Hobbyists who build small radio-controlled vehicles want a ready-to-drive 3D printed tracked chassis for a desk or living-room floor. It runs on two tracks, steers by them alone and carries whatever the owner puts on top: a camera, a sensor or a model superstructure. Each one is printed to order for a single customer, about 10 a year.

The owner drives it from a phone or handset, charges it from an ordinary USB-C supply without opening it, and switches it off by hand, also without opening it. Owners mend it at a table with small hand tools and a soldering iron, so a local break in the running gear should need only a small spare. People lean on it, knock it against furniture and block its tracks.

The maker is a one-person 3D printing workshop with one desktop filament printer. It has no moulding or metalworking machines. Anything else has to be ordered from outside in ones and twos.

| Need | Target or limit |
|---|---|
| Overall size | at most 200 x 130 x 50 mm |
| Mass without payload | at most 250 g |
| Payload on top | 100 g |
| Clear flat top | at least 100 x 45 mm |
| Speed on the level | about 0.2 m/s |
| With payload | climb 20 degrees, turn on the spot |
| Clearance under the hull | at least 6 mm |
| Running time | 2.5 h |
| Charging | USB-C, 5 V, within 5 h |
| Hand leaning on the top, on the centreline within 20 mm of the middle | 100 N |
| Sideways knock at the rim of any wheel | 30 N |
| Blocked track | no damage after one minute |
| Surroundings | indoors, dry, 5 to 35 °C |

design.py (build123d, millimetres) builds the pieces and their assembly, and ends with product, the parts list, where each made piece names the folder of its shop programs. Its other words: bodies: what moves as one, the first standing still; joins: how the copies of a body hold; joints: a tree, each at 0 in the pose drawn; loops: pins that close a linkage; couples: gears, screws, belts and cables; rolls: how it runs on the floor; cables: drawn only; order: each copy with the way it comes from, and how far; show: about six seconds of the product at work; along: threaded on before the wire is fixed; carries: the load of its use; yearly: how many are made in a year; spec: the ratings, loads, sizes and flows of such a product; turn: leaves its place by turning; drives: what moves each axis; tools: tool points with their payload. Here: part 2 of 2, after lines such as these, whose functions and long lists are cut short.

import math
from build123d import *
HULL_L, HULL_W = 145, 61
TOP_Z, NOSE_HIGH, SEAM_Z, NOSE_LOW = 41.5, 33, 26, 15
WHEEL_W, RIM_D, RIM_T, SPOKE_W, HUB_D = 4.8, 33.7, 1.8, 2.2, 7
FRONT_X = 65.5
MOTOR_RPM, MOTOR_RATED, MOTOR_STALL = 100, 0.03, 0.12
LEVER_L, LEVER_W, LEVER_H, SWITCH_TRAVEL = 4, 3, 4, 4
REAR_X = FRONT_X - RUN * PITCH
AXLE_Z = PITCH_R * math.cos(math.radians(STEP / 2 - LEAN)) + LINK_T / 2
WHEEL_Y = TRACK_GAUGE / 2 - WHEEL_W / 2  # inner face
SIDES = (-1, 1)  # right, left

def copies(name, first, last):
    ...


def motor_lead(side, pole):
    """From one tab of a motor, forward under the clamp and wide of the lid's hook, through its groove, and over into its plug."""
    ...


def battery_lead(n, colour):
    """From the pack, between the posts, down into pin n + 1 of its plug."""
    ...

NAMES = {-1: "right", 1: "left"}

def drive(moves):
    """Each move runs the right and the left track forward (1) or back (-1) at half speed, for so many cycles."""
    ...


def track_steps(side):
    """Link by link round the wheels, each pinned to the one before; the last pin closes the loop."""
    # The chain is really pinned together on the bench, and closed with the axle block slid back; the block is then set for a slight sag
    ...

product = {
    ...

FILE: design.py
    # With its payload a sprocket needs 0.004 N m to roll, 0.004 more to reach full speed in 0.15 s, 0.015 on a slope of 20 degrees and 0.024 to spin on the spot
    "drives": [{"joint": f"{name} sprocket", "by": [f"Gearmotor-{n}", f"Gearmotor shaft-{n}"], "rated": MOTOR_RATED, "peak": MOTOR_STALL, "speed": MOTOR_RPM * 6, "brake": False} for n, name in enumerate(NAMES.values(), 1)],
    "tools": [{"on": "Lid-1", "at": [0, 0, TOP_Z], "payload_kg": 0.1}],
    "carries": [{"on": ["Lid-1"], "newtons": 1}],
    # Rails: the battery gives 7.4 V, 3 A (1.2 A is the most that is drawn) through a 3 A fuse and the switch, which cuts drives and logic; from it a converter gives 6 V, 2 A for the motors,
    #   and from that a regulator 3.3 V, 0.5 A for the radio module and the green lamp.
    # Charging: the USB-C socket J5 takes 5 V, 0.5 A; a BQ25887 raises it to 8.4 V, 0.3 A, balances the cells, watches the thermistor and lights the red lamp. It feeds the pack through the fuse,
    #   with the switch on or off, and the motors stay off while a cable is in.
    # Right motor: bridge B of the DRV8848 (1 A, stall 0.4 A), socket J2, first pair of leads. Left motor: bridge A, socket J3, second pair.
    #   Each bridge has a shunt that the controller reads: over 0.2 A for 1 s is a blocked track, and that motor rests for 10 s. It so takes 0.22 W on average, not 2.4, and warms by 12 K.
    # Battery: socket BT1, four leads (plus, minus, middle, thermistor); its voltage is read by a divider on the board. There are no brakes, encoders or fans.
    "cables": [*[motor_lead(side, pole) for side in SIDES for pole in SIDES], *[battery_lead(n, colour) for n, colour in enumerate(("red", "black", "blue", "yellow"))]],
    "order": [
        {"put": ["Tub-1"]},
        {"put": copies("Insert", 1, 2), "from": [0, 0, 1], "travel": 10},
        *[step for n, side in enumerate(SIDES, 1) for step in [
            {"put": copies("Insert", 2 * n + 1, 2 * n + 2), "from": [0, side, 0], "travel": 10},
            {"group": f"block {n}", "steps": [
                {"put": [f"Axle block-{n}"]},
                {"put": [f"Bush-{n}"], "from": [0, side, 0], "travel": 10},
                {"put": [f"Bush-{n + 2}"], "from": [0, -side, 0], "travel": 10}]},
            {"put": [f"@block {n}"], "from": [0, side, 0], "travel": 10},
            *[{"put": copies(name, 2 * n - 1, 2 * n), "from": [0, side, 0], "travel": 20} for name in ("Washer", "Wave washer", "Block screw")],
            {"group": f"idler {n}", "steps": [{"put": [f"Wheel-{n + 2}"]}, {"put": [f"Idler axle-{n}"], "from": [0, -side, 0], "travel": 8}]},
            {"put": [f"@idler {n}"], "from": [0, side, 0], "travel": 20},
            {"put": [f"Axle clip-{n}"], "from": [0, 0, 1], "travel": 25},
            {"put": [f"Hub bush-{n}"], "from": [0, side, 0], "travel": 10},
            {"group": f"sprocket {n}", "steps": [{"put": [f"Wheel-{n}"]}, {"put": [f"Sprocket hub-{n}"], "from": [0, -side, 0], "travel": 8}]},
            {"put": [f"@sprocket {n}"], "from": [0, side, 0], "travel": 12},
            {"put": [f"Hub clip-{n}"], "from": [0, 0, 1], "travel": 25},
            {"group": f"motor {n}", "steps": [{"put": [f"Gearmotor-{n}", f"Gearmotor shaft-{n}"]}, {"put": [f"Motor capacitor-{n}"], "from": [0, -side, 0], "travel": 8}]},
            {"put": [f"@motor {n}"], "path": [[0, -side * 10.5, 0], [0, 0, 4], [0, -side * 4, 0], [0, 0, 25]]}]],
        {"put": ["Motor clamp-1"], "from": [0, 0, 1], "travel": 15},
        {"put": copies("Tapping screw", 7, 8), "from": [0, 0, 1], "travel": 15},
        {"group": "board", "steps": [
            {"put": ["Control board-1"]},
            {"put": ["Motor socket-1", "Motor socket-2", "Battery socket-1", "Charge socket-1"], "from": [0, 0, 1], "travel": 8},
            {"put": ["Switch-1", "Switch lever-1"], "from": [0, 0, -1], "travel": 8}]},
        {"put": ["@board"], "from": [0, 0, 1], "travel": 35},
        {"put": copies("Tapping screw", 1, 4), "from": [0, 0, 1], "travel": 20},
        {"put": copies("Motor plug", 1, 2), "from": [0, 0, 1], "travel": 15},
        *track_steps(-1),
        *track_steps(1),
        {"put": ["Battery-1"], "from": [0, 0, 1], "travel": 30},
        {"group": "clamp", "steps": [{"put": ["Battery clamp-1"]}, {"put": ["Battery pad-1"], "from": [0, 0, -1], "travel": 5}]},
        {"put": ["@clamp"], "from": [0, 0, 1], "travel": 20},
        {"put": copies("Tapping screw", 5, 6), "from": [0, 0, 1], "travel": 15},
        {"put": ["Battery plug-1"], "from": [0, 0, 1], "travel": 15},
        {"put": ["Lid-1"], "turn": {"at": [-HULL_L / 2, 0, SEAM_Z], "axis": [0, 1, 0], "angle": -20}, "path": [[3, 0, 3], [0, 0, 25]]},
        {"put": copies("Lid screw", 1, 2), "from": [0, 0, 1], "travel": 15},
    ],
    "show": [{"move": {"power": SWITCH_TRAVEL}, "seconds": 0.4}, *drive([(1, 1, 4), (1, -1, 2), (-1, 1, 2), (-1, -1, 4)]), {"move": {"power": 0}, "seconds": 0.4}],
    "spec": {"grams": 246, "size": [171, 107.4, 41.5], "volts": 7.4, "watts": 2.5, "run_hours": 2.5, "loads": [
        {"on": "Lid-1", "newtons": 100, "way": [0, 0, -1], "at": [-20, 0, TOP_Z]},
        *[{"on": wheel, "newtons": 30, "way": [0, 1, 0], "at": [x, -WHEEL_Y - WHEEL_W, AXLE_Z - RIM_D / 2 + RIM_T / 2]} for wheel, x in (("Wheel-1", REAR_X), ("Wheel-3", FRONT_X))],
        *[{"joint": f"{name} sprocket", "newton_metres": MOTOR_STALL} for name in NAMES.values()]]},
}
